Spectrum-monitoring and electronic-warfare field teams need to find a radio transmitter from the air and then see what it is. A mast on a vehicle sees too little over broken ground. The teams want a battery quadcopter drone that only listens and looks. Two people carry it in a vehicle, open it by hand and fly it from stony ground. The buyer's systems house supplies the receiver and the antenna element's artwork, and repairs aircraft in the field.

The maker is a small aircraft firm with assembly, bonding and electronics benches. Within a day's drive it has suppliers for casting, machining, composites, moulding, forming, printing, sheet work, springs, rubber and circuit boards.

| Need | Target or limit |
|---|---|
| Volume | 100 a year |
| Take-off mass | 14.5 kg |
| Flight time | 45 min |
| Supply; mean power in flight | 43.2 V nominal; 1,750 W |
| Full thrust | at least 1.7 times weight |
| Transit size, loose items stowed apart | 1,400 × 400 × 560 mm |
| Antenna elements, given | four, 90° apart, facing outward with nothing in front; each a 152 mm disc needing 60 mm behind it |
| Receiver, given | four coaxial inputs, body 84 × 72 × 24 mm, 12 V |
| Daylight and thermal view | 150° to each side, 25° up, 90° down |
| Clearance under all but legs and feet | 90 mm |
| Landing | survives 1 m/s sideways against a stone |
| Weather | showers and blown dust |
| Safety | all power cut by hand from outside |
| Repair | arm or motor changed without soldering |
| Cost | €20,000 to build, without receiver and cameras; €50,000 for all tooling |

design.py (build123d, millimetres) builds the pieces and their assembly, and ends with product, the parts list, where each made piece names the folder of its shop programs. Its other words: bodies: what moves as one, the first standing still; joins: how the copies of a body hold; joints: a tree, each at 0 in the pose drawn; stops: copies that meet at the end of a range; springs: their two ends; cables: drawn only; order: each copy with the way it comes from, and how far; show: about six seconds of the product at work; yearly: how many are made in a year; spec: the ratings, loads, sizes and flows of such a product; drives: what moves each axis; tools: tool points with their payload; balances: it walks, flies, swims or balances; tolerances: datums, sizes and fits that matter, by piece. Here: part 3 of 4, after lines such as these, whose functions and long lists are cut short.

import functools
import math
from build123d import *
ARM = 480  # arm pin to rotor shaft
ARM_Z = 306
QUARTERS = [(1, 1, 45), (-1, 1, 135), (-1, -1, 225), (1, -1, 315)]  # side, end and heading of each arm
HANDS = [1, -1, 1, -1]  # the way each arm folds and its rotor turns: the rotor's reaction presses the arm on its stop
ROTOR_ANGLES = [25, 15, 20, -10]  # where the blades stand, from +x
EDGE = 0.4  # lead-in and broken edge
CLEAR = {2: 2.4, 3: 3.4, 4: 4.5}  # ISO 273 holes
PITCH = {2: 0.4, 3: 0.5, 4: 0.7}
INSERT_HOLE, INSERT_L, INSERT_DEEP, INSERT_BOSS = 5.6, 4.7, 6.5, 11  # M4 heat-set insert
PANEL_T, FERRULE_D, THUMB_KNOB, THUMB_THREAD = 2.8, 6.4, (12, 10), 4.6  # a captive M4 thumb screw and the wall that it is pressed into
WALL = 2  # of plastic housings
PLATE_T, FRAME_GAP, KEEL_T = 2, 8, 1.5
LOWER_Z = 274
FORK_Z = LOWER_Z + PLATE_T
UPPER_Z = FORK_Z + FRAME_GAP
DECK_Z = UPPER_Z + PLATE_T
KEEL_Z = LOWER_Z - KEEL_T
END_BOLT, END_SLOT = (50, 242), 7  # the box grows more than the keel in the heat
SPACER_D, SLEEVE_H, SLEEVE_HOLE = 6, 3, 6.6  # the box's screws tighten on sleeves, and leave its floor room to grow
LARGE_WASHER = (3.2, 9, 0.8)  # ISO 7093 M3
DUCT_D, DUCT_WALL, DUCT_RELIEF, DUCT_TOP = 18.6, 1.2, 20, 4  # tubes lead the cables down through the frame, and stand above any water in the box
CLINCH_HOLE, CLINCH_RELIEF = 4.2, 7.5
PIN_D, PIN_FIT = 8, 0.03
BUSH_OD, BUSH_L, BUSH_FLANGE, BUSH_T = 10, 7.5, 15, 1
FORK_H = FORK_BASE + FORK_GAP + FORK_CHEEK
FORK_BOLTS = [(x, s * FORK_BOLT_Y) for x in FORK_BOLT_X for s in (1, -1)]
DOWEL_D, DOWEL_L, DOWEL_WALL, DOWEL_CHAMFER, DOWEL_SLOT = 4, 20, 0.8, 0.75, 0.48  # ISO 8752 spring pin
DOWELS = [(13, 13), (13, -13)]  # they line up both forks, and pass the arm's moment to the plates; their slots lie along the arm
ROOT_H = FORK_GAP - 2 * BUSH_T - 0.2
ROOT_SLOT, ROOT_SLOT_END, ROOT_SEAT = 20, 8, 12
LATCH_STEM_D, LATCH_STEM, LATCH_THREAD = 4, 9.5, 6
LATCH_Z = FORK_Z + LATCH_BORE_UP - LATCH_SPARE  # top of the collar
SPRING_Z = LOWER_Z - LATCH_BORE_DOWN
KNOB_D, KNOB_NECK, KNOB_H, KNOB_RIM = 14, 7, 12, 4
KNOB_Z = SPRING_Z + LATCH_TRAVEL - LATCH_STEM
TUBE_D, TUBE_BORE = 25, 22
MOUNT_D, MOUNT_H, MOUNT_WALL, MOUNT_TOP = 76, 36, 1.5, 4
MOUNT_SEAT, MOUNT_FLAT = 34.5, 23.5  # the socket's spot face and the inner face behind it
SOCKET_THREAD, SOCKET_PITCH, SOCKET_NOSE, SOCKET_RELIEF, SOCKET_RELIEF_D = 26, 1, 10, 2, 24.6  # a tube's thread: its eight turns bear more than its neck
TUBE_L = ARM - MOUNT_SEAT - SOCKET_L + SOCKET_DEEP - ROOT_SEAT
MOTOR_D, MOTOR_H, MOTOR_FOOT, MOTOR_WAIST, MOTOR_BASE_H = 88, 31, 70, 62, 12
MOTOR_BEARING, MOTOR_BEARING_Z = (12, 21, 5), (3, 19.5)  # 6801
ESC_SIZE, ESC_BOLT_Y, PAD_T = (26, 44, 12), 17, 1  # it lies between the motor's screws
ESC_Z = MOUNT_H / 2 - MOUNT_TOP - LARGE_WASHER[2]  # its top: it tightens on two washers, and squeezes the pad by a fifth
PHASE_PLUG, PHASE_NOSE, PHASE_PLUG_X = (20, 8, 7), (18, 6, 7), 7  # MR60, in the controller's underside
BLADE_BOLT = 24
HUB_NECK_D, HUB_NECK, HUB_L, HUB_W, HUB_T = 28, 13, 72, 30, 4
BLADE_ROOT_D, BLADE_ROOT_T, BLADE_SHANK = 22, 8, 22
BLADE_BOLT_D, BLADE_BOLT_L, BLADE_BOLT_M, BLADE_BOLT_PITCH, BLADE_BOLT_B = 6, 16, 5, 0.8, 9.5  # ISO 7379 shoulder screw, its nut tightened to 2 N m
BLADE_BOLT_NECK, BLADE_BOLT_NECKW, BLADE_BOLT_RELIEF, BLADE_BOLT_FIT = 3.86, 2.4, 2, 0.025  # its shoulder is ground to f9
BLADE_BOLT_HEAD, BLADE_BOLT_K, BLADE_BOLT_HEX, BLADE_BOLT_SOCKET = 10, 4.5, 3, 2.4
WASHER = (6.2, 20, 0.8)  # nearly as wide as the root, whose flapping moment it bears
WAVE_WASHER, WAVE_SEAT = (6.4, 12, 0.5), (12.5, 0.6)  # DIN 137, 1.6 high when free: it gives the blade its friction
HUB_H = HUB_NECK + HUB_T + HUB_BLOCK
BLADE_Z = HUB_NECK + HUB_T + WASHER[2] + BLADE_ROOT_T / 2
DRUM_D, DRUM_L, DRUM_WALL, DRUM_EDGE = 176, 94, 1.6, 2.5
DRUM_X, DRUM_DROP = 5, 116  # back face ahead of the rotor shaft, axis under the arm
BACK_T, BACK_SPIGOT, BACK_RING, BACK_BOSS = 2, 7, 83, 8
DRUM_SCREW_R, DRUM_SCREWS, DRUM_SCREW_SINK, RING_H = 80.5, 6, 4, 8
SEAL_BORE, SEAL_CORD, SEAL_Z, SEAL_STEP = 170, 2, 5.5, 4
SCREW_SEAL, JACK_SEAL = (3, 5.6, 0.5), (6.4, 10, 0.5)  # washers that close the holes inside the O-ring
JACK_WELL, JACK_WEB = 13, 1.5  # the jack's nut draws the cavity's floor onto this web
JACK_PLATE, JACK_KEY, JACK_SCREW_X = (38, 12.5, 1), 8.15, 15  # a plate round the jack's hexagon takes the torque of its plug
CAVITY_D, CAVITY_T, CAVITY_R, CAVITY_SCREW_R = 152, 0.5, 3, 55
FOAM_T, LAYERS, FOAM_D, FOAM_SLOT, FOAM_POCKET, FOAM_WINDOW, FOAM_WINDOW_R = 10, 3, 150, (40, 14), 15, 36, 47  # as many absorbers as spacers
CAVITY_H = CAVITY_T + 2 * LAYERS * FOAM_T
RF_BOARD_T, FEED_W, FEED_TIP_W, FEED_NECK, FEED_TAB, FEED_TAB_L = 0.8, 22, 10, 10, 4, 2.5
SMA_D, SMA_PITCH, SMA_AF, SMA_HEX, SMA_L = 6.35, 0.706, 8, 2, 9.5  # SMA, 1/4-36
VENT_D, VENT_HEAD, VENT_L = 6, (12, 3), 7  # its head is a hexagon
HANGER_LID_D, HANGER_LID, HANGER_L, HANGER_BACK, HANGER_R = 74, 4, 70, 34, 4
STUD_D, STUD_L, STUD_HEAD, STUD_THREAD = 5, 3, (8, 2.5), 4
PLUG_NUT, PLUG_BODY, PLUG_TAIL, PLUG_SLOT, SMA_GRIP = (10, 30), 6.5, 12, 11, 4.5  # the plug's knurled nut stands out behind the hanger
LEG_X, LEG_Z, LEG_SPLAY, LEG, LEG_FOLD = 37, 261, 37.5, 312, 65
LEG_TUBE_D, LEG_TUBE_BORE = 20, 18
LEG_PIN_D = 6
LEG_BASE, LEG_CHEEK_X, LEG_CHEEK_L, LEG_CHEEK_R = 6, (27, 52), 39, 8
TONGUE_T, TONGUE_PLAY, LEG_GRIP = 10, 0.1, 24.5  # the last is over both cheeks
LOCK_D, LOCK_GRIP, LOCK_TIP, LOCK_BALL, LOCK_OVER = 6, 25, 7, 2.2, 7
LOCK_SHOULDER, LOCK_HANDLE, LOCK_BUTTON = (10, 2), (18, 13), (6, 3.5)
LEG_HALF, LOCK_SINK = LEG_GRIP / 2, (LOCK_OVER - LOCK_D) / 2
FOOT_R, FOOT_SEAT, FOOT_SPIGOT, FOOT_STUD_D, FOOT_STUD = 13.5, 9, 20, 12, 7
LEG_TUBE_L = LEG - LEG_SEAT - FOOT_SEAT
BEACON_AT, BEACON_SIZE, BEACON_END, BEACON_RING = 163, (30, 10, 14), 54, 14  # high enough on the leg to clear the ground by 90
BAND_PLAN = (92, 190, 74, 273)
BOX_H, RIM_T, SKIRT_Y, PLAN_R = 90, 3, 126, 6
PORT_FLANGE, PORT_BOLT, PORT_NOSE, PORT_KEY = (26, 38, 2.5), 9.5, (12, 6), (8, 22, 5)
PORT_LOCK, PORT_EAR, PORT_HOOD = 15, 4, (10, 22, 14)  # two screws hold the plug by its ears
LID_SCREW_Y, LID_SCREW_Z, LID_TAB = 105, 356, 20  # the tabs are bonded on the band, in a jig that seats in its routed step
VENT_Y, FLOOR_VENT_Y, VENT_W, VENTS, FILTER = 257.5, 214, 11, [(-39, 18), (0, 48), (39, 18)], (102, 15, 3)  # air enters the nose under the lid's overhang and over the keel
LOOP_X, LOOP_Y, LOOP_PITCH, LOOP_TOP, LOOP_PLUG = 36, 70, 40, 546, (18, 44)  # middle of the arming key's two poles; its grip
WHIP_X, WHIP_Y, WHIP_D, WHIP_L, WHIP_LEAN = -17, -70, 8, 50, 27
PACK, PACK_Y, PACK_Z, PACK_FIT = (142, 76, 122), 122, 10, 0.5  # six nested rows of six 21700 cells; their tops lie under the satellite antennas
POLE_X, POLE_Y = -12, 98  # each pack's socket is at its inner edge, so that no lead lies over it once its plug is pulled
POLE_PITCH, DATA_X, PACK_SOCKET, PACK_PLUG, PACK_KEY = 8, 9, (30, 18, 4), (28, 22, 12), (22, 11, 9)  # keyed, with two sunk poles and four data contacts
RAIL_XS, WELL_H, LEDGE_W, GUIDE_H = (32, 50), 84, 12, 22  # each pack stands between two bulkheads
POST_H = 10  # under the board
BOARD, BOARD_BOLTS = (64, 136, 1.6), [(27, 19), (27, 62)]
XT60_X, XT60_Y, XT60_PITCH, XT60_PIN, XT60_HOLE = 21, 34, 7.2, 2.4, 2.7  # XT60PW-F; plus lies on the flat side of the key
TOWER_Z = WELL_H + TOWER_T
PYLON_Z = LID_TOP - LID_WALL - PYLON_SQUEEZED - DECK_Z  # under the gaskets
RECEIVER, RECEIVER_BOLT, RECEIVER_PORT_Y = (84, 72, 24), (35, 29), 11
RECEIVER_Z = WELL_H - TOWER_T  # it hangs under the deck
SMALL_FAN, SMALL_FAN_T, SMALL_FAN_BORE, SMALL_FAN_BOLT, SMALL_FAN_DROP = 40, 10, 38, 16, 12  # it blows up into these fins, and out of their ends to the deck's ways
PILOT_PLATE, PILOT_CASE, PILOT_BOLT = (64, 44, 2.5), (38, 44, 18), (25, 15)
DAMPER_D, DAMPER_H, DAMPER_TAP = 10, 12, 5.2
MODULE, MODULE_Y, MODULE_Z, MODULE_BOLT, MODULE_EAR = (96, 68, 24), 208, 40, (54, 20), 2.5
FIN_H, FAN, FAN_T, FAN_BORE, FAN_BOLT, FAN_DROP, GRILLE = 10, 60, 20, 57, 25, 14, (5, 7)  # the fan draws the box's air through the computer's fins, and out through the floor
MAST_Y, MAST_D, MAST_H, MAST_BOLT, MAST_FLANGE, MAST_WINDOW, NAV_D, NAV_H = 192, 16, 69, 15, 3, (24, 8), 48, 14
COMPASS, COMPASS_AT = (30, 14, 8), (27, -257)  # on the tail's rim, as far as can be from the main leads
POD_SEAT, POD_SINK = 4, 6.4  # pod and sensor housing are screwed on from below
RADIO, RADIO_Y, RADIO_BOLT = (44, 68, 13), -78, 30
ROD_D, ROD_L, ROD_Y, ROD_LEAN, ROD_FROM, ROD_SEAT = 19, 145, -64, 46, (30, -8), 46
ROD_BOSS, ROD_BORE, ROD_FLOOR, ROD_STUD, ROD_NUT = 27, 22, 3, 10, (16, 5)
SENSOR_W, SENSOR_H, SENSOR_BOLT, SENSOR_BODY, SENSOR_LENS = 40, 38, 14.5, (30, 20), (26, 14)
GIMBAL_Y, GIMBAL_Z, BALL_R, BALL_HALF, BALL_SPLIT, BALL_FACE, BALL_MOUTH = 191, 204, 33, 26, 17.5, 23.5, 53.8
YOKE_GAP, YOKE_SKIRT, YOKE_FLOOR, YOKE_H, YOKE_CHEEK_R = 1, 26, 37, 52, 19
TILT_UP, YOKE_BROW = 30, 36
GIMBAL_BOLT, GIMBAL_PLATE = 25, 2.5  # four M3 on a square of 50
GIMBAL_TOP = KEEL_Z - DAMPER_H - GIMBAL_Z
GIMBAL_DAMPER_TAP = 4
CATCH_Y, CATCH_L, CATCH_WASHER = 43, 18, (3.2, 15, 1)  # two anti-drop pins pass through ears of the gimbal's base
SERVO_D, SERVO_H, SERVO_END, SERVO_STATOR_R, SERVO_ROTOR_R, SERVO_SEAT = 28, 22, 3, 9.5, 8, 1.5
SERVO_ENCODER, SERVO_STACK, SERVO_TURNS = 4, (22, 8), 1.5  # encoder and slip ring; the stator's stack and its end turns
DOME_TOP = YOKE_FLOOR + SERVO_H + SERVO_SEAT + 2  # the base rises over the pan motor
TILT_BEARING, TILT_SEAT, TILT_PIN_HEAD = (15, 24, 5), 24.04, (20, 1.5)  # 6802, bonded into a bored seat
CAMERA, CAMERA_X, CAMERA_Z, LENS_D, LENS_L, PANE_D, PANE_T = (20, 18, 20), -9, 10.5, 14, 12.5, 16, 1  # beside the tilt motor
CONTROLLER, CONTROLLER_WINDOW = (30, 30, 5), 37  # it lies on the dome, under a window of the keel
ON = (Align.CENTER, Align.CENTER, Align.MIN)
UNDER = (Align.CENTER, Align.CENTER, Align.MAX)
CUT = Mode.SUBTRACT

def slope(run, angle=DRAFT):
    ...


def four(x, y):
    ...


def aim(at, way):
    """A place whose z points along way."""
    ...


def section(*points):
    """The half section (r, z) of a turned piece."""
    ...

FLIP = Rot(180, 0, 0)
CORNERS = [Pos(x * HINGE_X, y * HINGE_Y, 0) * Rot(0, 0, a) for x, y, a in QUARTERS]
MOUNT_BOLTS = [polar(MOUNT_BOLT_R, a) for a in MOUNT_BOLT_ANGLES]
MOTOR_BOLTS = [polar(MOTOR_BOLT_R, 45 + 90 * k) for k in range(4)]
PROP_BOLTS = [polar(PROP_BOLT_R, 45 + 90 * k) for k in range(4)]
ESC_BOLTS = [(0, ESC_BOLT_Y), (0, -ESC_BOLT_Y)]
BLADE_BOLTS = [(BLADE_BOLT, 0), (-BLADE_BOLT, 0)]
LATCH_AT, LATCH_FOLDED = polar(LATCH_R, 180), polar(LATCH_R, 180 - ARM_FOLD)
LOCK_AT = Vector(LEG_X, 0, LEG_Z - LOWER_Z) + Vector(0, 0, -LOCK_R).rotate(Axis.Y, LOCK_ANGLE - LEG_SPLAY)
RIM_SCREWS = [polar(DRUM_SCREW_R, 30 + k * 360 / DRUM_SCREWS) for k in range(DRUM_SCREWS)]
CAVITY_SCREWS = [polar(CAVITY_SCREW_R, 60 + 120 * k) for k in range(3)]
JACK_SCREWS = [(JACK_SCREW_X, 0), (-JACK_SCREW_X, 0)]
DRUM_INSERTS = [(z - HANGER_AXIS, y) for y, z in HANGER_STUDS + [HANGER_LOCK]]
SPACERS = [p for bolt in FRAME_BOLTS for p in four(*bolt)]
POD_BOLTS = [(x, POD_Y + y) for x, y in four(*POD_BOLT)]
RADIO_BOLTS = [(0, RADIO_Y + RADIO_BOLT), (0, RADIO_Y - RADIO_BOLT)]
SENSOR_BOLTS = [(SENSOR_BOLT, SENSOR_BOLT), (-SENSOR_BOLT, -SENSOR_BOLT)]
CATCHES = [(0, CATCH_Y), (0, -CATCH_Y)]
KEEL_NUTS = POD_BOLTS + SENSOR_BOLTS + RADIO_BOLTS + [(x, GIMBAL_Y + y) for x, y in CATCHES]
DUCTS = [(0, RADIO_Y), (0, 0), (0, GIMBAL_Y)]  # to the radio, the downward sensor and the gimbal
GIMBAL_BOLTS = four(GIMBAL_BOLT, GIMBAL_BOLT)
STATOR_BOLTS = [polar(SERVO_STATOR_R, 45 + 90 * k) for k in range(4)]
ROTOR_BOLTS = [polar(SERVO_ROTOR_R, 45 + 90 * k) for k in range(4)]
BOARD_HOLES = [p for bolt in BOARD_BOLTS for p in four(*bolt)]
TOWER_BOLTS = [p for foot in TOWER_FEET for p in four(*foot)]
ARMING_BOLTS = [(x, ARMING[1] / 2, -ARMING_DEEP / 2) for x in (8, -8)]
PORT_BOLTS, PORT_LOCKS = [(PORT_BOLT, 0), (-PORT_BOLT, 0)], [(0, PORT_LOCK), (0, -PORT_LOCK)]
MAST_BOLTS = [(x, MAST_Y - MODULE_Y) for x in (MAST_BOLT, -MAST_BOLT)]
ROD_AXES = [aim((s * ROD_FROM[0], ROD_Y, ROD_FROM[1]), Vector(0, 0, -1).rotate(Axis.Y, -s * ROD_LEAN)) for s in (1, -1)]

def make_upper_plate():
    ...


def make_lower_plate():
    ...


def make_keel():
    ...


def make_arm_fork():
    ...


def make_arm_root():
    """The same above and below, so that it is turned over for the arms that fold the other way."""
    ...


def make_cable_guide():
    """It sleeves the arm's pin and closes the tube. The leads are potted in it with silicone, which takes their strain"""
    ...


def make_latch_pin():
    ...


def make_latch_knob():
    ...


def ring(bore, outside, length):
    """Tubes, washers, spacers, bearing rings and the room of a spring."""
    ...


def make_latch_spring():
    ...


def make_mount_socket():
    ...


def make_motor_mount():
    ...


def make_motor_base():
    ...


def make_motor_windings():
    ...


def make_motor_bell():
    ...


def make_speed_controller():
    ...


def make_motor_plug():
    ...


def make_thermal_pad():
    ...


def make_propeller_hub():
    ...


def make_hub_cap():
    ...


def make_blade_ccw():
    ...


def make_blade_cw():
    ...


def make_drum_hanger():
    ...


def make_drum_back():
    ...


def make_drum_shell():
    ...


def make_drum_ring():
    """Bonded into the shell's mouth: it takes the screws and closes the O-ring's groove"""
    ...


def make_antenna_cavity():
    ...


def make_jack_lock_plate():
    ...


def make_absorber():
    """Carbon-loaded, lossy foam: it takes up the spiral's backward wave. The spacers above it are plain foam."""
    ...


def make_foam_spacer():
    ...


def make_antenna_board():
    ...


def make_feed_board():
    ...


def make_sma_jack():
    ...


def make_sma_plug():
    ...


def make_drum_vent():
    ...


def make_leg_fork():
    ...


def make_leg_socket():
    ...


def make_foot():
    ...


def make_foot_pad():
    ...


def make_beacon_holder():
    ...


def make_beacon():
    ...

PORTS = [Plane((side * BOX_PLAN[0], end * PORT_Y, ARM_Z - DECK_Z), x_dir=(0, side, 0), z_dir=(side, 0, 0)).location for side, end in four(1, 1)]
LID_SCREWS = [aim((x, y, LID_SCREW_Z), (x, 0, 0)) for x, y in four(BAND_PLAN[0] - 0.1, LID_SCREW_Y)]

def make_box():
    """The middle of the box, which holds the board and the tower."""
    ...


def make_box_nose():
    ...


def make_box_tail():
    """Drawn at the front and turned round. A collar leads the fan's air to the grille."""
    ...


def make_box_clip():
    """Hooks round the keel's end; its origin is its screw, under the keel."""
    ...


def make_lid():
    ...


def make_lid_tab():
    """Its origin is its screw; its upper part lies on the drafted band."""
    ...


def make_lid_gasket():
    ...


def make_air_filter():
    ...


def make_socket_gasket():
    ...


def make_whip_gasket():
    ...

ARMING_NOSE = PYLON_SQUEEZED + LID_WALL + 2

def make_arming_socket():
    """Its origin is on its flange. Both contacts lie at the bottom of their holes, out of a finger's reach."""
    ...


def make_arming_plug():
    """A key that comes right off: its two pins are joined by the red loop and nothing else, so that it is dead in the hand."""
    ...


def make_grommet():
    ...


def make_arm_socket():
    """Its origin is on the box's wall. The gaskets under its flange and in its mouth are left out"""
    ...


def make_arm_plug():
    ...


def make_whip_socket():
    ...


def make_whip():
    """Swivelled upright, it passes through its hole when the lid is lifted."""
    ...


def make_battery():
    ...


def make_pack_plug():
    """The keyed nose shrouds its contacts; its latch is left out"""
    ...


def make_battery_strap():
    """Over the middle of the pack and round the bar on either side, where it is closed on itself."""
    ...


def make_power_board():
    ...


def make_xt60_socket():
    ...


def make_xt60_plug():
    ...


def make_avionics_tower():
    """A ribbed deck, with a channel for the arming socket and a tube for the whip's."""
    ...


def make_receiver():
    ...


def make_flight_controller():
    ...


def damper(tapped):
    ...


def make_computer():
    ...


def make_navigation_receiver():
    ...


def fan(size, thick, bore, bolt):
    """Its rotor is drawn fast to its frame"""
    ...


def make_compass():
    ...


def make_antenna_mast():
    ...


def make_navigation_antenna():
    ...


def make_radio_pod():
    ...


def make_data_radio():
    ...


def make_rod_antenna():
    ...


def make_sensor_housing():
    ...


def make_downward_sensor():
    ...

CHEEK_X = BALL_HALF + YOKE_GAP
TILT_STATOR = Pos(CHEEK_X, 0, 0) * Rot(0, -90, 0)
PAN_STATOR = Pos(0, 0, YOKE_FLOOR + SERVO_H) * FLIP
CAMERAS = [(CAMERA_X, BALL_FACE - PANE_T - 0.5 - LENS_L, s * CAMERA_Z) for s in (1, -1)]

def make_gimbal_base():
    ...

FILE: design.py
def make_gimbal_yoke():
    with BuildPart() as yoke:
        with BuildSketch(Plane.YZ):
            Circle(YOKE_CHEEK_R)
            Polygon((YOKE_CHEEK_R, 0), (BALL_R, YOKE_SKIRT), (BALL_R, YOKE_H), (-BALL_R, YOKE_H), (-BALL_R, YOKE_SKIRT), (-YOKE_CHEEK_R, 0), align=None)
        extrude(amount=2 * BALL_R, both=True)
        Cylinder(BALL_R, 4 * YOKE_H, mode=Mode.INTERSECT)
        with Locations((0, 0, YOKE_SKIRT)):
            Box(2 * CHEEK_X, 4 * BALL_R, 2 * BALL_R, align=UNDER, mode=CUT)
        add(Sphere(BALL_R + YOKE_GAP, mode=Mode.PRIVATE) & Box(2 * CHEEK_X, 4 * BALL_R, 4 * BALL_R, mode=Mode.PRIVATE), mode=CUT)
        with Locations(Pos(0, BALL_R, YOKE_BROW) * Rot(TILT_UP, 0, 0)):
            Box(2 * CHEEK_X, 2 * BALL_R, BALL_R, align=UNDER, mode=CUT)
        with Locations((0, 0, YOKE_FLOOR)):
            Cylinder(BALL_R - WALL, YOKE_H, align=ON, mode=CUT)
        with Locations(*[(x, y, YOKE_FLOOR - SERVO_SEAT) for x, y in ROTOR_BOLTS]):
            Cylinder(CLEAR[2] / 2, SERVO_SEAT, align=ON, mode=CUT)
            Cylinder(2.2, 10, align=UNDER, mode=CUT)
        with Locations(*[TILT_STATOR * Pos(x, y, -SERVO_SEAT) for x, y in STATOR_BOLTS]):
            Cylinder(CLEAR[2] / 2, SERVO_SEAT, align=ON, mode=CUT)
            Cylinder(2.2, 10, align=UNDER, mode=CUT)
        with Locations((CHEEK_X - 3, 0, 4)):  # the lead runs down this groove to the tilt motor
            Box(6, 3, YOKE_FLOOR, align=(Align.MIN, Align.CENTER, Align.MIN), mode=CUT)
        with Locations(aim((-BALL_R, 0, 0), (-1, 0, 0))):
            CounterBoreHole(TILT_BEARING[0] / 2 + 0.1, TILT_PIN_HEAD[0] / 2 + 0.3, TILT_PIN_HEAD[1] + 1, 10)
        with Locations(*GIMBAL_BOLTS):  # the screws that hold the gimbal pass these flutes
            Cylinder(POD_SINK / 2, YOKE_H, align=ON, mode=CUT)
    return yoke.part


def ball(inset):
    with BuildPart(mode=Mode.PRIVATE) as body:
        Sphere(BALL_R - inset, rotation=(0, 90, 0))
        with Locations((0, BALL_FACE - inset, 0)):
            Box(2 * (BALL_HALF - inset), 4 * BALL_R, 4 * BALL_R, align=(Align.CENTER, Align.MAX, Align.CENTER), mode=Mode.INTERSECT)
    return body.part


def ball_mouth(inset, deep):
    """The opening that the cameras pass; with an inset, the cap's pilot in it."""
    with BuildPart() as mouth:
        with BuildSketch(Plane.XZ.offset(-BALL_SPLIT)):
            Circle(BALL_MOUTH / 2 - inset)
            Rectangle(2 * (BALL_HALF - WALL - inset), BALL_MOUTH, mode=Mode.INTERSECT)
        extrude(amount=deep)
    return mouth.part


def make_camera_shell():
    outer, room, mouth, floor = ball(0), ball(WALL), ball_mouth(0, 2.5), CHEEK_X - SERVO_H
    _, outside, width = TILT_BEARING
    with BuildPart() as shell:
        add(outer)
        add([room, mouth], mode=CUT)
        with Locations(aim((BALL_HALF, 0, 0), (1, 0, 0))):
            Cylinder(SERVO_D / 2 + 2.5, BALL_HALF - floor + SERVO_SEAT, align=UNDER)
            CounterBoreHole(3, SERVO_D / 2 + 0.75, BALL_HALF - floor, BALL_HALF)
        with Locations(*[TILT_STATOR * Pos(x, y, SERVO_H) for x, y in ROTOR_BOLTS]):
            Cylinder(CLEAR[2] / 2, SERVO_SEAT, align=ON, mode=CUT)
        with Locations(aim((-BALL_HALF, 0, 0), (-1, 0, 0))):
            Cylinder(outside / 2 + 2.5, width + SERVO_SEAT, align=UNDER)
            CounterBoreHole(outside / 2 - 1, TILT_SEAT / 2, width, BALL_HALF / 2)
        split(bisect_by=Plane.ZX.offset(BALL_SPLIT), keep=Keep.BOTTOM)
    return shell.part


def make_camera_cap():
    outer, pilot = ball(0), ball_mouth(0.3, 0.8)
    with BuildPart() as cap:
        add(outer)
        split(bisect_by=Plane.ZX.offset(BALL_SPLIT))
        add(pilot)
        with Locations(*[aim((x, BALL_FACE, z), (0, 1, 0)) for x, _, z in CAMERAS]):
            CounterBoreHole(LENS_D / 2 + 0.1, PANE_D / 2 + 0.15, PANE_T)
    return cap.part


def make_camera():
    with BuildPart() as camera:
        Box(*CAMERA, align=(Align.CENTER, Align.MAX, Align.CENTER))
        chamfer(camera.edges().filter_by(Axis.Y), 2)
        with Locations(Plane.ZX):
            Cylinder(LENS_D / 2, LENS_L, align=ON)
    return camera.part


def make_tilt_pin():
    r, (head, thick) = TILT_BEARING[0] / 2 - 0.01, TILT_PIN_HEAD
    long = BALL_R - thick - 1 - BALL_HALF + TILT_BEARING[2]
    half = section((0, thick), (head / 2 - EDGE, thick), (head / 2, thick - EDGE), (head / 2, 0), (r, 0), (r, EDGE - long), (r - EDGE, -long), (0, -long))
    with BuildPart() as pin:
        revolve(half, Axis.Z)
    return pin.part


def make_gimbal_stator():
    foot, r = SERVO_END + SERVO_ENCODER, SERVO_STACK[0] / 2
    low = foot + 0.5 + SERVO_TURNS
    high = low + SERVO_STACK[1]
    half = section((3.05, 0), (SERVO_D / 2, 0), (SERVO_D / 2, foot), (6, foot), (6, low - SERVO_TURNS), (r - 1, low - SERVO_TURNS), (r - 1, low), (r, low),
                   (r, high), (r - 1, high), (r - 1, high + SERVO_TURNS), (3.05, high + SERVO_TURNS))
    with BuildPart() as stator:
        revolve(half, Axis.Z)
        with Locations(*STATOR_BOLTS):
            Cylinder(1, SERVO_END, align=ON, mode=CUT)
    return stator.part

def make_gimbal_rotor():
    top, rim, gap = SERVO_H - SERVO_END, SERVO_END + SERVO_ENCODER + 0.4, SERVO_STACK[0] / 2 + 0.3
    half = section((2, 0.3), (3, 0.3), (3, top), (gap, top), (gap, rim), (SERVO_D / 2, rim), (SERVO_D / 2, SERVO_H), (2, SERVO_H))
    with BuildPart() as rotor:
        revolve(half, Axis.Z)
        with Locations(*[(x, y, top) for x, y in ROTOR_BOLTS]):
            Cylinder(1, SERVO_END, align=ON, mode=CUT)
    return rotor.part


def make_gimbal_controller():
    with BuildPart() as case:
        Box(*CONTROLLER, align=ON)
        fillet(case.edges().filter_by(Axis.Z), 2)
    return case.part


def make_pane():
    with BuildPart() as pane:
        Cylinder(PANE_D / 2, PANE_T, align=UNDER)
    return pane.part


# ---------------------------------------------------------------- Standard parts
HEADS = {"ISO4762": {2: (3.8, 2, 1.5), 3: (5.5, 3, 2.5), 4: (7, 4, 3)}, "ISO7380": {3: (5.7, 1.65, 2), 4: (7.6, 2.2, 2.5)},
         "ISO10642": {4: (8.96, 2.48, 2.5)}, "TAPPING": {2.9: (5.5, 2.4, 2)}}  # head's diameter and height, key


@functools.cache
def screw(name):
    kind, size = name.split()
    d, length = map(float, size.lstrip("M").split("x"))
    (head, high, key), r = HEADS[kind][d], d / 2
    point = 0.8 * d if kind == "TAPPING" else 0.12 * d
    shank = [(0, -length), (0.3 if kind == "TAPPING" else r - point, -length), (r, point - length)]
    if kind == "ISO10642":
        rim, top = [(r, -high), (head / 2, 0)], 0
    elif kind == "ISO4762":
        rim, top = [(r, 0), (head / 2, 0), (head / 2, 0.9 * high), (0.45 * head, high)], high
    elif kind == "ISO7380":
        rim, top = [(r, 0), (head / 2, 0), (head / 2, 0.15 * high), (0.45 * head, 0.4 * high), (0.22 * head, high)], high
    else:
        rim, top = [(r, 0), (head / 2, 0), (head / 2, 0.55 * high), (0.33 * head, high)], high
    half = section(*shank, *rim, (0, top))
    with BuildPart() as part:
        revolve(half, Axis.Z)
        with BuildSketch(Plane.XY.offset(top)):
            RegularPolygon(key / 2, 6, major_radius=False)
        extrude(amount=-0.55 * high, mode=CUT)
    return part.part


def nut(d, flats, high, collar=0):
    with BuildPart() as part:
        with BuildSketch():
            RegularPolygon(flats / 2, 6, major_radius=False)
        extrude(amount=high)
        if collar:
            Cylinder(0.45 * flats, high + collar, align=ON)
        Hole(d / 2)
    return part.part


def make_clinch_nut():
    with BuildPart() as part:
        Cylinder(3.15, 1.5, align=ON)
        Cylinder(CLINCH_HOLE / 2, 0.9, align=UNDER)
        Hole(1.5)
    return part.part


def make_insert():
    """Drawn at its hole's size: the 6.3 knurl, which melts into the wall, is left out"""
    with BuildPart() as part:
        Cone(INSERT_HOLE / 2 - slope(INSERT_L), INSERT_HOLE / 2, INSERT_L, align=UNDER)
        Hole(2)
    return part.part


def make_thumb_screw():
    """Captive: its ferrule is pressed into the panel, and a spring draws the undone screw back into the knob. Drawn as one"""
    (wide, high), ferrule, tip = THUMB_KNOB, FERRULE_D / 2 + 0.02, -PANEL_T - THUMB_THREAD
    half = section((0, tip), (1.4, tip), (2, tip + 0.6), (2, -PANEL_T), (ferrule, -PANEL_T), (ferrule, 0), (wide / 2 - 1, 0), (wide / 2 - 1, 2), (wide / 2, 2),
                   (wide / 2, high - EDGE), (wide / 2 - EDGE, high), (0, high))
    with BuildPart() as part:
        revolve(half, Axis.Z)
        with PolarLocations(wide / 2, 20):
            Box(0.6, 0.6, 2 * high, rotation=(0, 0, 45), mode=CUT)
    return part.part


def make_drum_screw():
    """A low-head shoulder screw; its origin is under its head."""
    (wide, high), r, end, tip = STUD_HEAD, STUD_D / 2 - 0.01, -STUD_L - 0.5, -STUD_L - STUD_THREAD
    half = section((0, high), (wide / 2 - EDGE, high), (wide / 2, high - EDGE), (wide / 2, 0), (r, 0), (r, -STUD_L), (1.5, -STUD_L), (1.5, end),
                   (2, end), (2, tip + EDGE), (2 - EDGE, tip), (0, tip))
    with BuildPart() as part:
        revolve(half, Axis.Z)
        with BuildSketch(Plane.XY.offset(high)):
            RegularPolygon(1.25, 6, major_radius=False)
        extrude(amount=-0.55 * high, mode=CUT)
    return part.part


def make_blade_bolt_screw():
    down = (Align.CENTER, Align.CENTER, Align.MAX)
    with BuildPart() as screw:
        with Locations((0, 0, BLADE_BOLT_L + BLADE_BOLT_K)):
            Cylinder(BLADE_BOLT_HEAD / 2, BLADE_BOLT_K, align=down)
        chamfer(screw.edges().group_by(Axis.Z)[-1], 0.04 * BLADE_BOLT_HEAD)
        with BuildSketch(Plane.XY.offset(BLADE_BOLT_L + BLADE_BOLT_K)):
            RegularPolygon(BLADE_BOLT_HEX / 2, 6, major_radius=False)
        extrude(amount=-BLADE_BOLT_SOCKET, mode=Mode.SUBTRACT)
        with Locations((0, 0, BLADE_BOLT_L)):
            Cylinder(0.47 * BLADE_BOLT_D, BLADE_BOLT_RELIEF, align=down)
        with Locations((0, 0, BLADE_BOLT_L - BLADE_BOLT_RELIEF)):
            Cylinder((BLADE_BOLT_D - BLADE_BOLT_FIT) / 2, BLADE_BOLT_L - BLADE_BOLT_RELIEF, align=down)  # the ground shoulder
        chamfer(screw.edges().group_by(Axis.Z)[0], 0.03 * BLADE_BOLT_D)
        Cylinder(BLADE_BOLT_NECK / 2, BLADE_BOLT_NECKW, align=down)
        with Locations((0, 0, -BLADE_BOLT_NECKW)):
            Cylinder(BLADE_BOLT_M / 2, BLADE_BOLT_B - BLADE_BOLT_NECKW, align=down)  # the thread, at its major diameter
        chamfer(screw.edges().group_by(Axis.Z)[0], 0.6 * BLADE_BOLT_PITCH)
    return screw.part


def make_dowel_pin():
    with BuildPart() as pin:
        with Locations((0, 0, -DOWEL_L / 2)):
            Cylinder(DOWEL_D / 2, DOWEL_L)
            chamfer(pin.edges().filter_by(GeomType.CIRCLE), DOWEL_CHAMFER, 0.5 * DOWEL_WALL)
            Cylinder(DOWEL_D / 2 - DOWEL_WALL, DOWEL_L, mode=Mode.SUBTRACT)
        with Locations((0, -DOWEL_D / 2, -DOWEL_L / 2)):
            Box(DOWEL_SLOT, DOWEL_D, DOWEL_L, mode=Mode.SUBTRACT)
    return pin.part


def clevis_pin(d, grip, groove):
    """Headed, with the groove of a DIN 6799 clip just past the grip."""
    r, end = (d - PIN_FIT) / 2, -grip - 3
    half = section((0, 2), (0.7 * d - 0.5, 2), (0.7 * d, 1.5), (0.7 * d, 0), (r, 0), (r, -grip - 0.15), (groove / 2, -grip - 0.15), (groove / 2, -grip - 0.9),
                   (r, -grip - 0.9), (r, end + 0.6), (r - 0.6, end), (0, end))
    with BuildPart() as pin:
        revolve(half, Axis.Z)
    return pin.part


def clip(groove, outside):
    with BuildPart() as part:
        with BuildSketch():
            Circle(outside / 2)
            Circle(groove / 2, mode=CUT)
            Rectangle(outside, 0.84 * groove, align=(Align.MIN, Align.CENTER), mode=CUT)
        extrude(amount=0.7)
    return part.part


def make_hinge_bush():
    half = section((PIN_D / 2, BUSH_T), (BUSH_FLANGE / 2, BUSH_T), (BUSH_FLANGE / 2, 0), (BUSH_OD / 2, 0), (BUSH_OD / 2, BUSH_T - BUSH_L + 0.6),
                   (BUSH_OD / 2 - 0.2, BUSH_T - BUSH_L), (PIN_D / 2, BUSH_T - BUSH_L))
    with BuildPart() as bush:
        revolve(half, Axis.Z)
    return bush.part


def make_drum_seal():
    with BuildPart() as seal:
        Torus((SEAL_BORE + SEAL_CORD) / 2, SEAL_CORD / 2)
    return seal.part


def make_lock_pin():
    """The spindle and spring that press its two balls out are left out"""
    with BuildPart() as pin:
        Cylinder(LOCK_D / 2, LOCK_GRIP + LOCK_TIP, align=UNDER)
        chamfer(pin.edges().sort_by(Axis.Z)[0], 0.15 * LOCK_D)
        Cylinder(LOCK_SHOULDER[0] / 2, LOCK_SHOULDER[1], align=ON)
        Cylinder(LOCK_D / 2, LOCK_SHOULDER[1] + LOCK_HANDLE[1] / 2, align=ON)  # the stem, fast in the handle
        with Locations(aim((0, 0, -LOCK_GRIP - LOCK_BALL / 2), (1, 0, 0))):
            Cylinder(LOCK_BALL / 2 + 0.02, LOCK_OVER, mode=CUT)
    return pin.part


def make_lock_ball():
    with BuildPart() as ball:
        Sphere(LOCK_BALL / 2)
    return ball.part


def make_lock_handle():
    """The button that frees the balls is drawn fast in it"""
    (wide, high), (button, proud) = LOCK_HANDLE, LOCK_BUTTON
    with BuildPart() as handle:
        Cylinder(wide / 2, high, align=ON)
        fillet(handle.edges().filter_by(GeomType.CIRCLE), 1.5)
        Cylinder(button / 2, high + proud, align=ON)
        fillet(handle.edges().sort_by(Axis.Z)[-1], 0.6)
        Cylinder(LOCK_D / 2, high / 2, align=ON, mode=CUT)
    return handle.part


# ---------------------------------------------------------------- Places
ROOTS = [c * Pos(0, 0, ARM_Z) for c in CORNERS]
HANDED = [r if hand > 0 else r * FLIP for r, hand in zip(ROOTS, HANDS)]
PODS = [r * Pos(ARM, 0, 0) for r in ROOTS]
MOTORS = [p * Pos(0, 0, MOUNT_H / 2) for p in PODS]
BELLS = [m * Rot(0, 0, turn - q[2]) for m, turn, q in zip(MOTORS, ROTOR_ANGLES, QUARTERS)]
HUBS = [b * Pos(0, 0, MOTOR_H) for b in BELLS]
BLADES = [[h * Rot(0, 0, a) * Pos(BLADE_BOLT, 0, BLADE_Z) for a in (0, 180)] for h in HUBS]
HANGERS = [p * Pos(0, 0, -MOUNT_H / 2) for p in PODS]
DRUMS = [p * Pos(DRUM_X, 0, -DRUM_DROP) * Rot(0, 90, 0) for p in PODS]
CAVITIES = [d * Pos(0, 0, BACK_BOSS) for d in DRUMS]
LEG_FORKS = [c * Pos(0, 0, LOWER_Z) for c in CORNERS]
LEGS = [c * Pos(LEG_X, 0, LEG_Z) * Rot(0, -LEG_SPLAY, 0) for c in CORNERS]
LEG_PINS = [c * Pos(LEG_X, -LEG_HALF, LEG_Z) * Rot(90, 0, 0) for c in CORNERS]
LOCKS = [f * Pos(LOCK_AT.X, -LEG_HALF, LOCK_AT.Z) * Rot(90, 0, 0) for f in LEG_FORKS]
LOCK_BALLS = [[pin * Rot(0, 0, turn) * Pos((LOCK_OVER - LOCK_BALL) / 2, 0, -LOCK_GRIP - LOCK_BALL / 2) for turn in (0, 180)] for pin in LOCKS]
ENDS = [Location(), Rot(0, 0, 180)]  # front, rear
DECK, KEEL, GIMBAL = Pos(0, 0, DECK_Z), Pos(0, 0, KEEL_Z), Pos(0, GIMBAL_Y, GIMBAL_Z)
CLIPS = [end * Pos(x, END_BOLT[1], KEEL_Z) for end in ENDS for x in (END_BOLT[0], -END_BOLT[0])]
BOARD_TOP = DECK_Z + POST_H + BOARD[2]
XT60S = [Pos(x, y, BOARD_TOP) * Rot(0, 0, 0 if x > 0 else 180) for x, y in four(XT60_X, XT60_Y)]
MODULES = [end * DECK * Pos(0, MODULE_Y, MODULE_Z) for end in ENDS]
MASTS = [m * Pos(0, MAST_Y - MODULE_Y, MODULE[2]) for m in MODULES]
ARM_SOCKETS = [DECK * port for port in PORTS]
RECEIVER_AT = DECK * Pos(0, 0, RECEIVER_Z) * FLIP
POLES = [end * DECK * Pos(POLE_X, POLE_Y, PACK_Z + PACK[2] + PACK_SOCKET[2]) for end in ENDS]
ARMING_AT, WHIP_AT = DECK * Pos(LOOP_X, LOOP_Y, PYLON_Z), DECK * Pos(WHIP_X, WHIP_Y, PYLON_Z)
RODS = [KEEL * axis * Pos(0, 0, ROD_SEAT) for axis in ROD_AXES]
PIN_GRIP = FORK_Z + FORK_H - LOWER_Z + LEG_BASE
PILOT_Z = DECK_Z + TOWER_Z + DAMPER_H
SENSOR_Z = KEEL_Z - SENSOR_H + WALL


def on(places, z=0, points=((0, 0),), turn=Location()):
    """In each of the places, one at each point."""
    return [place * Pos(x, y, z) * turn for place in places for x, y in points]


def copies(part, places):
    return [place * part for place in places]


# Machine screws are set with thread lock; near ASA and ABS, which it would crack, they have a nylon patch.
# Latch knobs and rod nuts take thread lock too, and the nuts of jacks and vents a bead of neutral silicone.
SCREWS = {"Fork screw, thread lock": "ISO7380 M4x18", "Motor screw, thread lock": "ISO10642 M4x10", "Controller screw, thread lock": "ISO4762 M3x16",
          "Hub screw, thread lock": "ISO4762 M3x35", "Hanger screw, thread lock": "ISO4762 M3x10", "Pod screw, thread lock": "ISO4762 M3x8",
          "Radio screw, thread lock": "ISO4762 M3x16", "Damper screw, thread lock": "ISO7380 M3x6", "Module screw, nylon patch": "ISO7380 M3x8",
          "Fan screw, thread lock": "ISO4762 M3x30", "Gimbal screw, thread lock": "ISO4762 M2x4", "Receiver fan screw, thread lock": "ISO4762 M3x16",
          "Keel screw, thread lock": "ISO7380 M3x5", "Catch screw, thread lock": "ISO4762 M3x25", "Arm plug screw, nylon patch": "ISO7380 M3x8",
          "Port screw": "TAPPING 2.9x9.5", "Lock plate screw": "TAPPING 2.9x6.5",
          "Box screw, nylon patch": "ISO7380 M3x20", "Shell screw": "TAPPING 2.9x9.5", "Cavity screw": "TAPPING 2.9x6.5",
          "Clip screw": "TAPPING 2.9x9.5", "Board screw": "TAPPING 2.9x9.5", "Equipment screw": "TAPPING 2.9x9.5"}


def screws(name, places):
    return copies(screw(SCREWS[name]), places)


if __name__ == "__main__":
    assembly = Compound(children=[
        Pos(0, 0, LOWER_Z) * make_lower_plate(),  # Lower plate-1
        Pos(0, 0, UPPER_Z) * make_upper_plate(),  # Upper plate-1
        KEEL * make_keel(),  # Keel-1
        *copies(ring(3.2, SPACER_D, FRAME_GAP), on([Location()], FORK_Z, SPACERS)),  # Frame spacer
        *copies(make_clinch_nut(), on([KEEL], 0, SPACERS, FLIP) + on([KEEL], KEEL_T, KEEL_NUTS)),  # Clinch nut
        *copies(make_arm_fork(), on(CORNERS, FORK_Z)),  # Arm fork
        *screws("Fork screw, thread lock", on(CORNERS, DECK_Z, FORK_BOLTS)),  # Fork screw, thread lock
        *copies(make_dowel_pin(), on(CORNERS, (DECK_Z + LOWER_Z - LEG_BASE + DOWEL_L) / 2, DOWELS, Rot(0, 0, 90))),  # Fork dowel
        *copies(clevis_pin(PIN_D, PIN_GRIP, 6), on(CORNERS, FORK_Z + FORK_H)),  # Arm pin
        *copies(clip(6, 12), on(LEG_FORKS, -LEG_BASE - 0.88, turn=Rot(0, 0, 90))),  # Arm pin clip
        *copies(make_latch_pin(), on(CORNERS, LATCH_Z, [LATCH_AT])),  # Latch pin
        *copies(make_latch_spring(), on(CORNERS, SPRING_Z, [LATCH_AT])),  # Latch spring
        *copies(make_latch_knob(), on(CORNERS, KNOB_Z, [LATCH_AT])),  # Latch knob
        *copies(make_arm_root(), HANDED),  # Arm root
        *copies(make_cable_guide(), HANDED),  # Cable guide
        *copies(make_hinge_bush(), [r * side * Pos(0, 0, ROOT_H / 2) for r in ROOTS for side in (Location(), FLIP)]),  # Hinge bush
        *copies(ring(TUBE_BORE, TUBE_D, TUBE_L), on(ROOTS, 0, [(ROOT_SEAT, 0)], Rot(0, 90, 0))),  # Arm tube
        *copies(make_mount_socket(), on(PODS, 0, [(-MOUNT_SEAT, 0)], Rot(0, -90, 0))),  # Mount socket
        *copies(make_motor_mount(), PODS),  # Motor mount
        *copies(make_motor_base(), MOTORS),  # Motor base
        *copies(make_motor_windings(), MOTORS),  # Motor windings
        *copies(ring(*MOTOR_BEARING), [m * Pos(0, 0, z) for m in MOTORS for z in MOTOR_BEARING_Z]),  # Motor bearing
        *copies(make_motor_bell(), BELLS),  # Motor bell
        *screws("Motor screw, thread lock", on(MOTORS, -MOUNT_TOP, MOTOR_BOLTS, FLIP)),  # Motor screw, thread lock
        *copies(make_thermal_pad(), on(PODS, MOUNT_H / 2 - MOUNT_TOP - PAD_T)),  # Thermal pad
        *copies(ring(*LARGE_WASHER), on(PODS, ESC_Z, ESC_BOLTS)),  # Controller washer
        *copies(make_speed_controller(), on(PODS, ESC_Z)),  # Speed controller
        *screws("Controller screw, thread lock", on(PODS, ESC_Z - ESC_SIZE[2], ESC_BOLTS, FLIP)),  # Controller screw, thread lock
        *copies(make_motor_plug(), on(PODS, ESC_Z - ESC_SIZE[2], [(PHASE_PLUG_X, 0)])),  # Motor plug
        *copies(make_propeller_hub(), HUBS),  # Propeller hub
        *copies(make_hub_cap(), on(HUBS, HUB_H)),  # Hub cap
        *screws("Hub screw, thread lock", on(HUBS, HUB_H + HUB_T, PROP_BOLTS)),  # Hub screw, thread lock
        *copies(make_blade_ccw(), BLADES[0] + BLADES[2]),  # Propeller blade CCW
        *copies(make_blade_cw(), BLADES[1] + BLADES[3]),  # Propeller blade CW
        *copies(ring(*WASHER), [b * side * Pos(0, 0, BLADE_ROOT_T / 2) for pair in BLADES for side in (FLIP, Location()) for b in pair]),  # Friction washer
        *copies(ring(*WAVE_WASHER), [b * Pos(0, 0, BLADE_ROOT_T / 2 + WASHER[2]) for pair in BLADES for b in pair]),  # Blade wave washer
        *copies(make_blade_bolt_screw(), on(HUBS, HUB_H + HUB_T - BLADE_BOLT_L, BLADE_BOLTS)),  # Blade bolt
        *copies(nut(BLADE_BOLT_M, 8, 4.7, 1.5), on(HUBS, HUB_NECK, BLADE_BOLTS, FLIP)),  # Blade nut
        *copies(make_drum_hanger(), HANGERS),  # Drum hanger
        *screws("Hanger screw, thread lock", [h * Pos(x, y, slope(abs(x - DRUM_X)) - HANGER_LID) * FLIP for h in HANGERS for x, y in MOUNT_BOLTS]),  # Hanger screw, thread lock
        *copies(make_drum_back(), DRUMS),  # Drum back
        *copies(make_insert(), on(DRUMS, 0, DRUM_INSERTS, FLIP)),  # Drum insert
        *copies(make_drum_screw(), on(DRUMS, -STUD_L, DRUM_INSERTS[:-1], FLIP)),  # Drum screw, nylon patch
        *copies(make_thumb_screw(), on(DRUMS, -PANEL_T, DRUM_INSERTS[-1:], FLIP)),  # Drum thumb screw
        *copies(make_drum_seal(), on(DRUMS, SEAL_Z)),  # Drum O-ring
        *copies(make_antenna_cavity(), CAVITIES),  # Antenna cavity
        *screws("Cavity screw", on(CAVITIES, CAVITY_T, CAVITY_SCREWS)),  # Cavity screw
        *copies(make_jack_lock_plate(), on(CAVITIES, CAVITY_T)),  # Jack lock plate
        *screws("Lock plate screw", on(CAVITIES, CAVITY_T + JACK_PLATE[2], JACK_SCREWS)),  # Lock plate screw
        *copies(make_sma_jack(), on(CAVITIES, CAVITY_T)),  # SMA jack
        *copies(ring(*JACK_SEAL), on(CAVITIES, -JACK_WEB, turn=FLIP)),  # Jack seal
        *copies(nut(SMA_D, SMA_AF, SMA_HEX), on(CAVITIES, -JACK_WEB - JACK_SEAL[2], turn=FLIP) + [WHIP_AT]),  # SMA nut
        *copies(make_sma_plug(), on(CAVITIES, CAVITY_T - SMA_L + SMA_GRIP)),  # SMA plug
        *copies(make_feed_board(), on(CAVITIES, CAVITY_T + SMA_HEX, [(0, RF_BOARD_T / 2)], Rot(90, 0, 0))),  # Feed board
        *copies(make_absorber(), [c * Pos(0, 0, CAVITY_T + k * FOAM_T) for c in CAVITIES for k in range(LAYERS)]),  # Absorber
        *copies(make_foam_spacer(), [c * Pos(0, 0, CAVITY_T + (LAYERS + k) * FOAM_T) for c in CAVITIES for k in range(LAYERS)]),  # Foam spacer
        *copies(make_antenna_board(), on(CAVITIES, CAVITY_H)),  # Antenna board
        *copies(make_drum_shell(), DRUMS),  # Drum shell
        *copies(make_drum_ring(), on(DRUMS, BACK_SPIGOT)),  # Drum ring
        *copies(ring(*SCREW_SEAL), on(DRUMS, DRUM_SCREW_SINK, RIM_SCREWS, FLIP)),  # Shell screw seal
        *screws("Shell screw", on(DRUMS, DRUM_SCREW_SINK - SCREW_SEAL[2], RIM_SCREWS, FLIP)),  # Shell screw
        *copies(make_drum_vent(), on(DRUMS, DRUM_L)),  # Drum vent
        *copies(nut(VENT_D, 10, 3), on(DRUMS, DRUM_L - DRUM_WALL, turn=FLIP)),  # Vent nut
        *copies(make_leg_fork(), LEG_FORKS),  # Leg fork
        *copies(clevis_pin(LEG_PIN_D, LEG_GRIP, 4), LEG_PINS),  # Leg pin
        *copies(clip(4, 9), on(LEG_PINS, -LEG_GRIP - 0.88, turn=Rot(0, 0, 180))),  # Leg pin clip
        *copies(make_lock_pin(), LOCKS),  # Leg lock pin
        *copies(make_lock_ball(), [place for both in LOCK_BALLS for place in both]),  # Leg lock ball
        *copies(make_lock_handle(), on(LOCKS, LOCK_SHOULDER[1])),  # Leg lock handle
        *copies(make_leg_socket(), LEGS),  # Leg socket
        *copies(ring(LEG_TUBE_BORE, LEG_TUBE_D, LEG_TUBE_L), on(LEGS, FOOT_SEAT - LEG)),  # Leg tube
        *copies(make_foot(), on(LEGS, -LEG)),  # Foot
        *copies(make_foot_pad(), on(LEGS, -LEG)),  # Foot pad
        LEGS[3] * Pos(0, 0, -BEACON_AT) * make_beacon_holder(),  # Beacon holder-1
        LEGS[3] * Pos(-BEACON_END, 0, -BEACON_AT) * make_beacon(),  # Beacon-1
        DECK * make_box(),  # Box-1
        DECK * make_box_nose(),  # Box nose-1
        ENDS[1] * DECK * make_box_tail(),  # Box tail-1
        *copies(make_arm_socket(), ARM_SOCKETS),  # Arm socket
        *screws("Port screw", on(ARM_SOCKETS, PORT_FLANGE[2], PORT_BOLTS)),  # Port screw
        *copies(make_arm_plug(), on(ARM_SOCKETS, PORT_NOSE[1])),  # Arm plug
        *screws("Arm plug screw, nylon patch", on(ARM_SOCKETS, PORT_NOSE[1] + PORT_EAR, PORT_LOCKS)),  # Arm plug screw, nylon patch
        *copies(ring(3.2, SPACER_D, SLEEVE_H), on([DECK], 0, SPACERS)),  # Box sleeve
        *copies(ring(*LARGE_WASHER), on([DECK], SLEEVE_H, SPACERS)),  # Box washer
        *screws("Box screw, nylon patch", on([DECK], SLEEVE_H + LARGE_WASHER[2], SPACERS)),  # Box screw, nylon patch
        *copies(make_box_clip(), CLIPS),  # Box clip
        *screws("Clip screw", on(CLIPS, -WALL, turn=FLIP)),  # Clip screw
        DECK * Pos(0, 0, BOX_H) * make_lid_gasket(),  # Lid gasket-1
        *copies(make_air_filter(), [DECK * Pos(0, VENT_Y, BOX_H), DECK * Pos(0, FLOOR_VENT_Y, WALL)]),  # Air filter
        *copies(make_insert(), LID_SCREWS),  # Lid insert
        Pos(0, 0, 0) * make_lid(),  # Lid-1
        *copies(make_lid_tab(), [Pos(x, y, LID_SCREW_Z) * Rot(0, 0, 0 if x > 0 else 180) for x, y in four(BAND_PLAN[0], LID_SCREW_Y)]),  # Lid tab
        *copies(make_thumb_screw(), on(LID_SCREWS, PANEL_T + 0.1)),  # Lid thumb screw
        ARMING_AT * make_arming_socket(),  # Arming socket-1
        ARMING_AT * make_socket_gasket(),  # Socket gasket-1
        ARMING_AT * Pos(0, 0, ARMING_NOSE) * make_arming_plug(),  # Arming plug-1
        *copies(make_grommet(), on([DECK], DUCT_TOP, DUCTS)),  # Grommet
        WHIP_AT * Pos(0, 0, -WALL) * make_whip_socket(),  # Whip socket-1
        WHIP_AT * make_whip_gasket(),  # Whip gasket-1
        WHIP_AT * Pos(0, 0, SMA_L - WALL - SMA_GRIP) * make_whip(),  # Whip antenna-1
        *copies(make_battery(), on(ENDS, DECK_Z + PACK_Z, [(0, PACK_Y)])),  # Battery
        *copies(make_battery_strap(), on(ENDS, DECK_Z, [(0, PACK_Y)])),  # Battery strap
        *copies(make_pack_plug(), POLES),  # Pack plug
        DECK * Pos(0, 0, POST_H) * make_power_board(),  # Power board-1
        *screws("Board screw", on([Location()], BOARD_TOP, BOARD_HOLES)),  # Board screw
        *copies(make_xt60_socket(), XT60S),  # XT60 socket
        *copies(make_xt60_plug(), XT60S),  # XT60 plug
        DECK * make_avionics_tower(),  # Avionics tower-1
        *screws("Equipment screw", on([DECK], TOWER_Z, TOWER_BOLTS) + on(MODULES, MODULE_EAR, four(*MODULE_BOLT))),  # Equipment screw
        RECEIVER_AT * make_receiver(),  # Receiver-1
        RECEIVER_AT * Pos(0, 0, RECEIVER[2] + SMALL_FAN_DROP) * fan(SMALL_FAN, SMALL_FAN_T, SMALL_FAN_BORE, SMALL_FAN_BOLT),  # Receiver fan-1
        *screws("Receiver fan screw, thread lock", on([RECEIVER_AT], RECEIVER[2] + SMALL_FAN_DROP + SMALL_FAN_T, four(SMALL_FAN_BOLT, SMALL_FAN_BOLT))),  # Receiver fan screw, thread lock
        Pos(0, 0, PILOT_Z) * make_flight_controller(),  # Flight controller-1
        *copies(damper(DAMPER_TAP), on([DECK], TOWER_Z, four(*PILOT_BOLT))),  # Damper
        *copies(damper(GIMBAL_DAMPER_TAP), on([GIMBAL], GIMBAL_TOP, GIMBAL_BOLTS)),  # Gimbal damper
        *screws("Damper screw, thread lock", on([DECK], WELL_H, four(*PILOT_BOLT), FLIP) + on([Location()], PILOT_Z + PILOT_PLATE[2], four(*PILOT_BOLT))
                + on([GIMBAL], GIMBAL_TOP - GIMBAL_PLATE, GIMBAL_BOLTS, FLIP)),  # Damper screw, thread lock
        *screws("Keel screw, thread lock", on([GIMBAL], LOWER_Z - GIMBAL_Z, GIMBAL_BOLTS)),  # Keel screw, thread lock

        *copies(ring(3.2, SPACER_D, CATCH_L), on([GIMBAL], KEEL_Z - GIMBAL_Z - CATCH_L, CATCHES)),  # Catch sleeve
        *copies(ring(*CATCH_WASHER), on([GIMBAL], KEEL_Z - GIMBAL_Z - CATCH_L, CATCHES, FLIP)),  # Catch washer
        *screws("Catch screw, thread lock", on([GIMBAL], KEEL_Z - GIMBAL_Z - CATCH_L - CATCH_WASHER[2], CATCHES, FLIP)),  # Catch screw, thread lock
        DECK * Pos(*COMPASS_AT, BOX_H) * make_compass(),  # Compass-1
        MODULES[0] * make_navigation_receiver(),  # Navigation receiver-1
        *copies(make_antenna_mast(), MASTS),  # Antenna mast
        *copies(make_navigation_antenna(), on(MASTS, MAST_H)),  # Navigation antenna
        *screws("Module screw, nylon patch", on([DECK], WELL_H, four(*RECEIVER_BOLT)) + on(MASTS, MAST_FLANGE, [(MAST_BOLT, 0), (-MAST_BOLT, 0)])
                + on(MASTS, MAST_H - MAST_FLANGE, [(0, MAST_BOLT), (0, -MAST_BOLT)], FLIP)
                + [ARMING_AT * aim(at, (0, 1, 0)) * Pos(0, 0, WALL) for at in ARMING_BOLTS]),  # Module screw, nylon patch
        MODULES[1] * make_computer(),  # Mission computer-1
        MODULES[1] * Pos(0, 0, -FAN_DROP - FAN_T) * fan(FAN, FAN_T, FAN_BORE, FAN_BOLT),  # Fan-1
        *screws("Fan screw, thread lock", on(MODULES[1:], -FAN_DROP - FAN_T, four(FAN_BOLT, FAN_BOLT), FLIP)),  # Fan screw, thread lock
        KEEL * make_radio_pod(),  # Radio pod-1
        KEEL * Pos(0, RADIO_Y) * make_data_radio(),  # Data radio-1
        *screws("Radio screw, thread lock", on([KEEL], -RADIO[2], RADIO_BOLTS, FLIP)),  # Radio screw, thread lock
        *copies(make_rod_antenna(), RODS),  # Rod antenna
        *copies(nut(ROD_STUD, *ROD_NUT), on(RODS, -ROD_FLOOR, turn=FLIP)),  # Rod nut
        KEEL * make_sensor_housing(),  # Sensor housing-1
        Pos(0, 0, SENSOR_Z) * make_downward_sensor(),  # Downward sensor-1
        *screws("Pod screw, thread lock", on([KEEL], -POD_SEAT, POD_BOLTS + SENSOR_BOLTS, FLIP)),  # Pod screw, thread lock
        GIMBAL * make_gimbal_base(),  # Gimbal base-1
        GIMBAL * Pos(0, 0, DOME_TOP) * make_gimbal_controller(),  # Gimbal controller-1
        *copies(make_gimbal_stator(), [GIMBAL * PAN_STATOR, GIMBAL * TILT_STATOR]),  # Gimbal motor stator
        *copies(make_gimbal_rotor(), [GIMBAL * PAN_STATOR, GIMBAL * TILT_STATOR]),  # Gimbal motor rotor
        *screws("Gimbal screw, thread lock", [place for motor in (GIMBAL * PAN_STATOR, GIMBAL * TILT_STATOR)
                                 for place in on([motor], -SERVO_SEAT, STATOR_BOLTS, FLIP) + on([motor], SERVO_H + SERVO_SEAT, ROTOR_BOLTS)]),  # Gimbal screw, thread lock
        GIMBAL * make_gimbal_yoke(),  # Gimbal yoke-1
        GIMBAL * make_camera_shell(),  # Camera shell-1
        GIMBAL * make_camera_cap(),  # Camera cap-1
        GIMBAL * aim((TILT_PIN_HEAD[1] + 1 - BALL_R, 0, 0), (-1, 0, 0)) * make_tilt_pin(),  # Tilt pin-1
        GIMBAL * aim((-BALL_HALF, 0, 0), (1, 0, 0)) * ring(TILT_BEARING[0], 17.9, TILT_BEARING[2]),  # Tilt bearing inner ring-1
        GIMBAL * aim((-BALL_HALF, 0, 0), (1, 0, 0)) * ring(18, *TILT_BEARING[1:]),  # Tilt bearing outer ring-1
        GIMBAL * Pos(CAMERAS[0]) * make_camera(),  # Daylight camera-1
        GIMBAL * Pos(CAMERAS[1]) * make_camera(),  # Infrared camera-1
        GIMBAL * aim((CAMERA_X, BALL_FACE, CAMERA_Z), (0, 1, 0)) * make_pane(),  # Daylight window-1
        GIMBAL * aim((CAMERA_X, BALL_FACE, -CAMERA_Z), (0, 1, 0)) * make_pane(),  # Infrared window-1
    ])


# ---------------------------------------------------------------- Product
UP, DOWN, AHEAD, ASTERN = [0, 0, 1], [0, 0, -1], [0, 1, 0], [0, -1, 0]
SIDES = [[side, 0, 0] for side, _, _ in QUARTERS]
ALL = range(4)


def point(place, x=0, y=0, z=0):
    return [round(c, 3) for c in (place * Pos(x, y, z)).position]


def way(place, x, y, z):
    return [round(c, 5) for c in (place * Pos(x, y, z)).position - place.position]


def one(piece, k=0):
    return f"{piece}-{k + 1}"


def some(piece, first, last):
    return [f"{piece}-{n}" for n in range(first, last + 1)]


def each(piece, k, count=1):
    """The copies of a piece at corner k."""
    return some(piece, k * count + 1, (k + 1) * count)


def blades(k):
    return each("Propeller blade CCW" if HANDS[k] > 0 else "Propeller blade CW", k // 2, 2)


def made(folder, material, finish, **more):
    return {"folder": folder, "material": material, "finish": finish, **more}


def bought(name, material, finish, grams, **more):
    return {"bought": name, "material": material, "finish": finish, "grams": grams, **more}


def thread(male, d, start, end, points=((0, 0),), pitch=None):
    return [{"male": male, "d": d, "pitch": pitch or PITCH[d], "from": [x, y, start], "to": [x, y, end]} for x, y in points]


AL6, AL7 = "aluminium 6061-T6", "aluminium 7075-T6"
BLACK, GREY, CARBON, ANODISED = "#1b1b1c plastic", "#8d8d8a plastic", "#151516 plastic", "black anodised"
MOTOR = "brushless outrunner motor 8110, 120 KV, 50 V, 35 A, 7.5 kg thrust at 3800 rpm"  # which takes 36 V at 2.5 N m: a nearly spent pack gives that
SERVO = "brushless gimbal motor 2208 with magnetic encoder and slip ring, 12 V"
LOCK = f"ball lock pin {LOCK_D} x {LOCK_GRIP}, round handle, stainless, 16 kN double shear"
MIXED = "sealed mixed-layout connector, two 40 A, one 50 ohm coaxial and two signal contacts"
WIDE_WASHER = "large or penny washer ISO7093 M3, 9 x 0.8, zinc steel"
INSERT = bought("brass heat-set insert M4 x 4.7, knurl 6.3, for a 5.6 hole", "brass", "brass", 0.6, threads=thread(False, 4, 0, -INSERT_L))
THUMB_SCREW = bought("captive knurled thumb screw M4, spring-ejected, self-locking thread, press-in ferrule 6.4", "stainless steel 303", "blackened steel", 6,
                     threads=thread(True, 4, -PANEL_T, -PANEL_T - THUMB_THREAD))
MAST_THREADS = thread(False, 3, MODULE[2], MODULE[2] - 6, MAST_BOLTS)

PIECES = {
    "Lower plate": made("lower_plate", AL7, ANODISED),
    "Upper plate": made("upper_plate", AL7, ANODISED),
    "Keel": made("keel", AL6, "aluminium"),
    "Arm fork": made("arm_fork", AL7, "aluminium"),
    "Arm root": made("arm_root", AL7, "aluminium"),
    "Cable guide": made("cable_guide", "PA12", BLACK),
    "Latch pin": made("latch_pin", "stainless steel 420", "stainless steel", threads=thread(True, 3, KNOB_Z - LATCH_Z - 1, KNOB_Z - LATCH_Z - LATCH_THREAD)),
    "Latch spring": made("latch_spring", "stainless steel 304", "stainless steel"),
    "Latch knob": made("latch_knob", AL6, ANODISED, threads=thread(False, 3, 0, -KNOB_H)),
    "Mount socket": made("mount_socket", AL6, "aluminium", threads=thread(True, SOCKET_THREAD, -SOCKET_RELIEF, -SOCKET_NOSE, pitch=SOCKET_PITCH)),
    "Motor mount": made("motor_mount", AL6, "aluminium",
                        threads=[{"male": False, "d": SOCKET_THREAD, "pitch": SOCKET_PITCH, "from": [-MOUNT_SEAT, 0, 0], "to": [-MOUNT_FLAT, 0, 0]}]),
    "Thermal pad": made("thermal_pad", "silicone", "grey rubber"),
    "Propeller hub": made("propeller_hub", AL7, ANODISED),
    "Hub cap": made("hub_cap", AL7, ANODISED),
    "Drum hanger": made("drum_hanger", "PA6-GF30", BLACK),
    "Drum back": made("drum_back", "ASA", BLACK),
    "Drum shell": made("drum_shell", "ASA", BLACK),
    "Drum ring": made("drum_ring", "ASA", BLACK),
    "Antenna cavity": made("antenna_cavity", "aluminium 1050-H14", "aluminium"),
    "Jack lock plate": made("jack_lock_plate", "stainless steel 304", "stainless steel"),
    "Absorber": made("absorber", "foam", "dark grey foam"),  # the carbon-loaded grade that is sold as microwave absorber
    "Foam spacer": made("foam_spacer", "foam", "white foam"),
    "Antenna board": made("antenna_board", "FR4", "green"),
    "Feed board": made("feed_board", "FR4", "green"),
    "Leg fork": made("leg_fork", AL7, "aluminium"),
    "Leg socket": made("leg_socket", AL7, "aluminium"),
    "Foot": made("foot", AL6, "aluminium"),
    "Foot pad": made("foot_pad", "rubber EPDM", "black rubber"),
    "Beacon holder": made("beacon_holder", "PA12", BLACK),
    "Box": made("box", "PA12", BLACK),
    "Box nose": made("box_nose", "PA12", BLACK),
    "Box tail": made("box_tail", "PA12", BLACK),
    "Box clip": made("box_clip", "PA12", BLACK),
    "Lid": made("lid", "ASA", BLACK),
    "Lid tab": made("lid_tab", "PA12", BLACK),
    "Lid gasket": made("lid_gasket", "foam", "black foam"),
    "Socket gasket": made("socket_gasket", "foam", "black foam"),
    "Whip gasket": made("whip_gasket", "foam", "black foam"),
    "Air filter": made("air_filter", "foam", "black foam"),
    "Power board": made("power_board", "FR4", "green"),
    "Avionics tower": made("avionics_tower", "PA12", BLACK),
    "Antenna mast": made("antenna_mast", "PA12", BLACK),
    "Radio pod": made("radio_pod", "PA12", BLACK),
    "Sensor housing": made("sensor_housing", "PA12", BLACK),
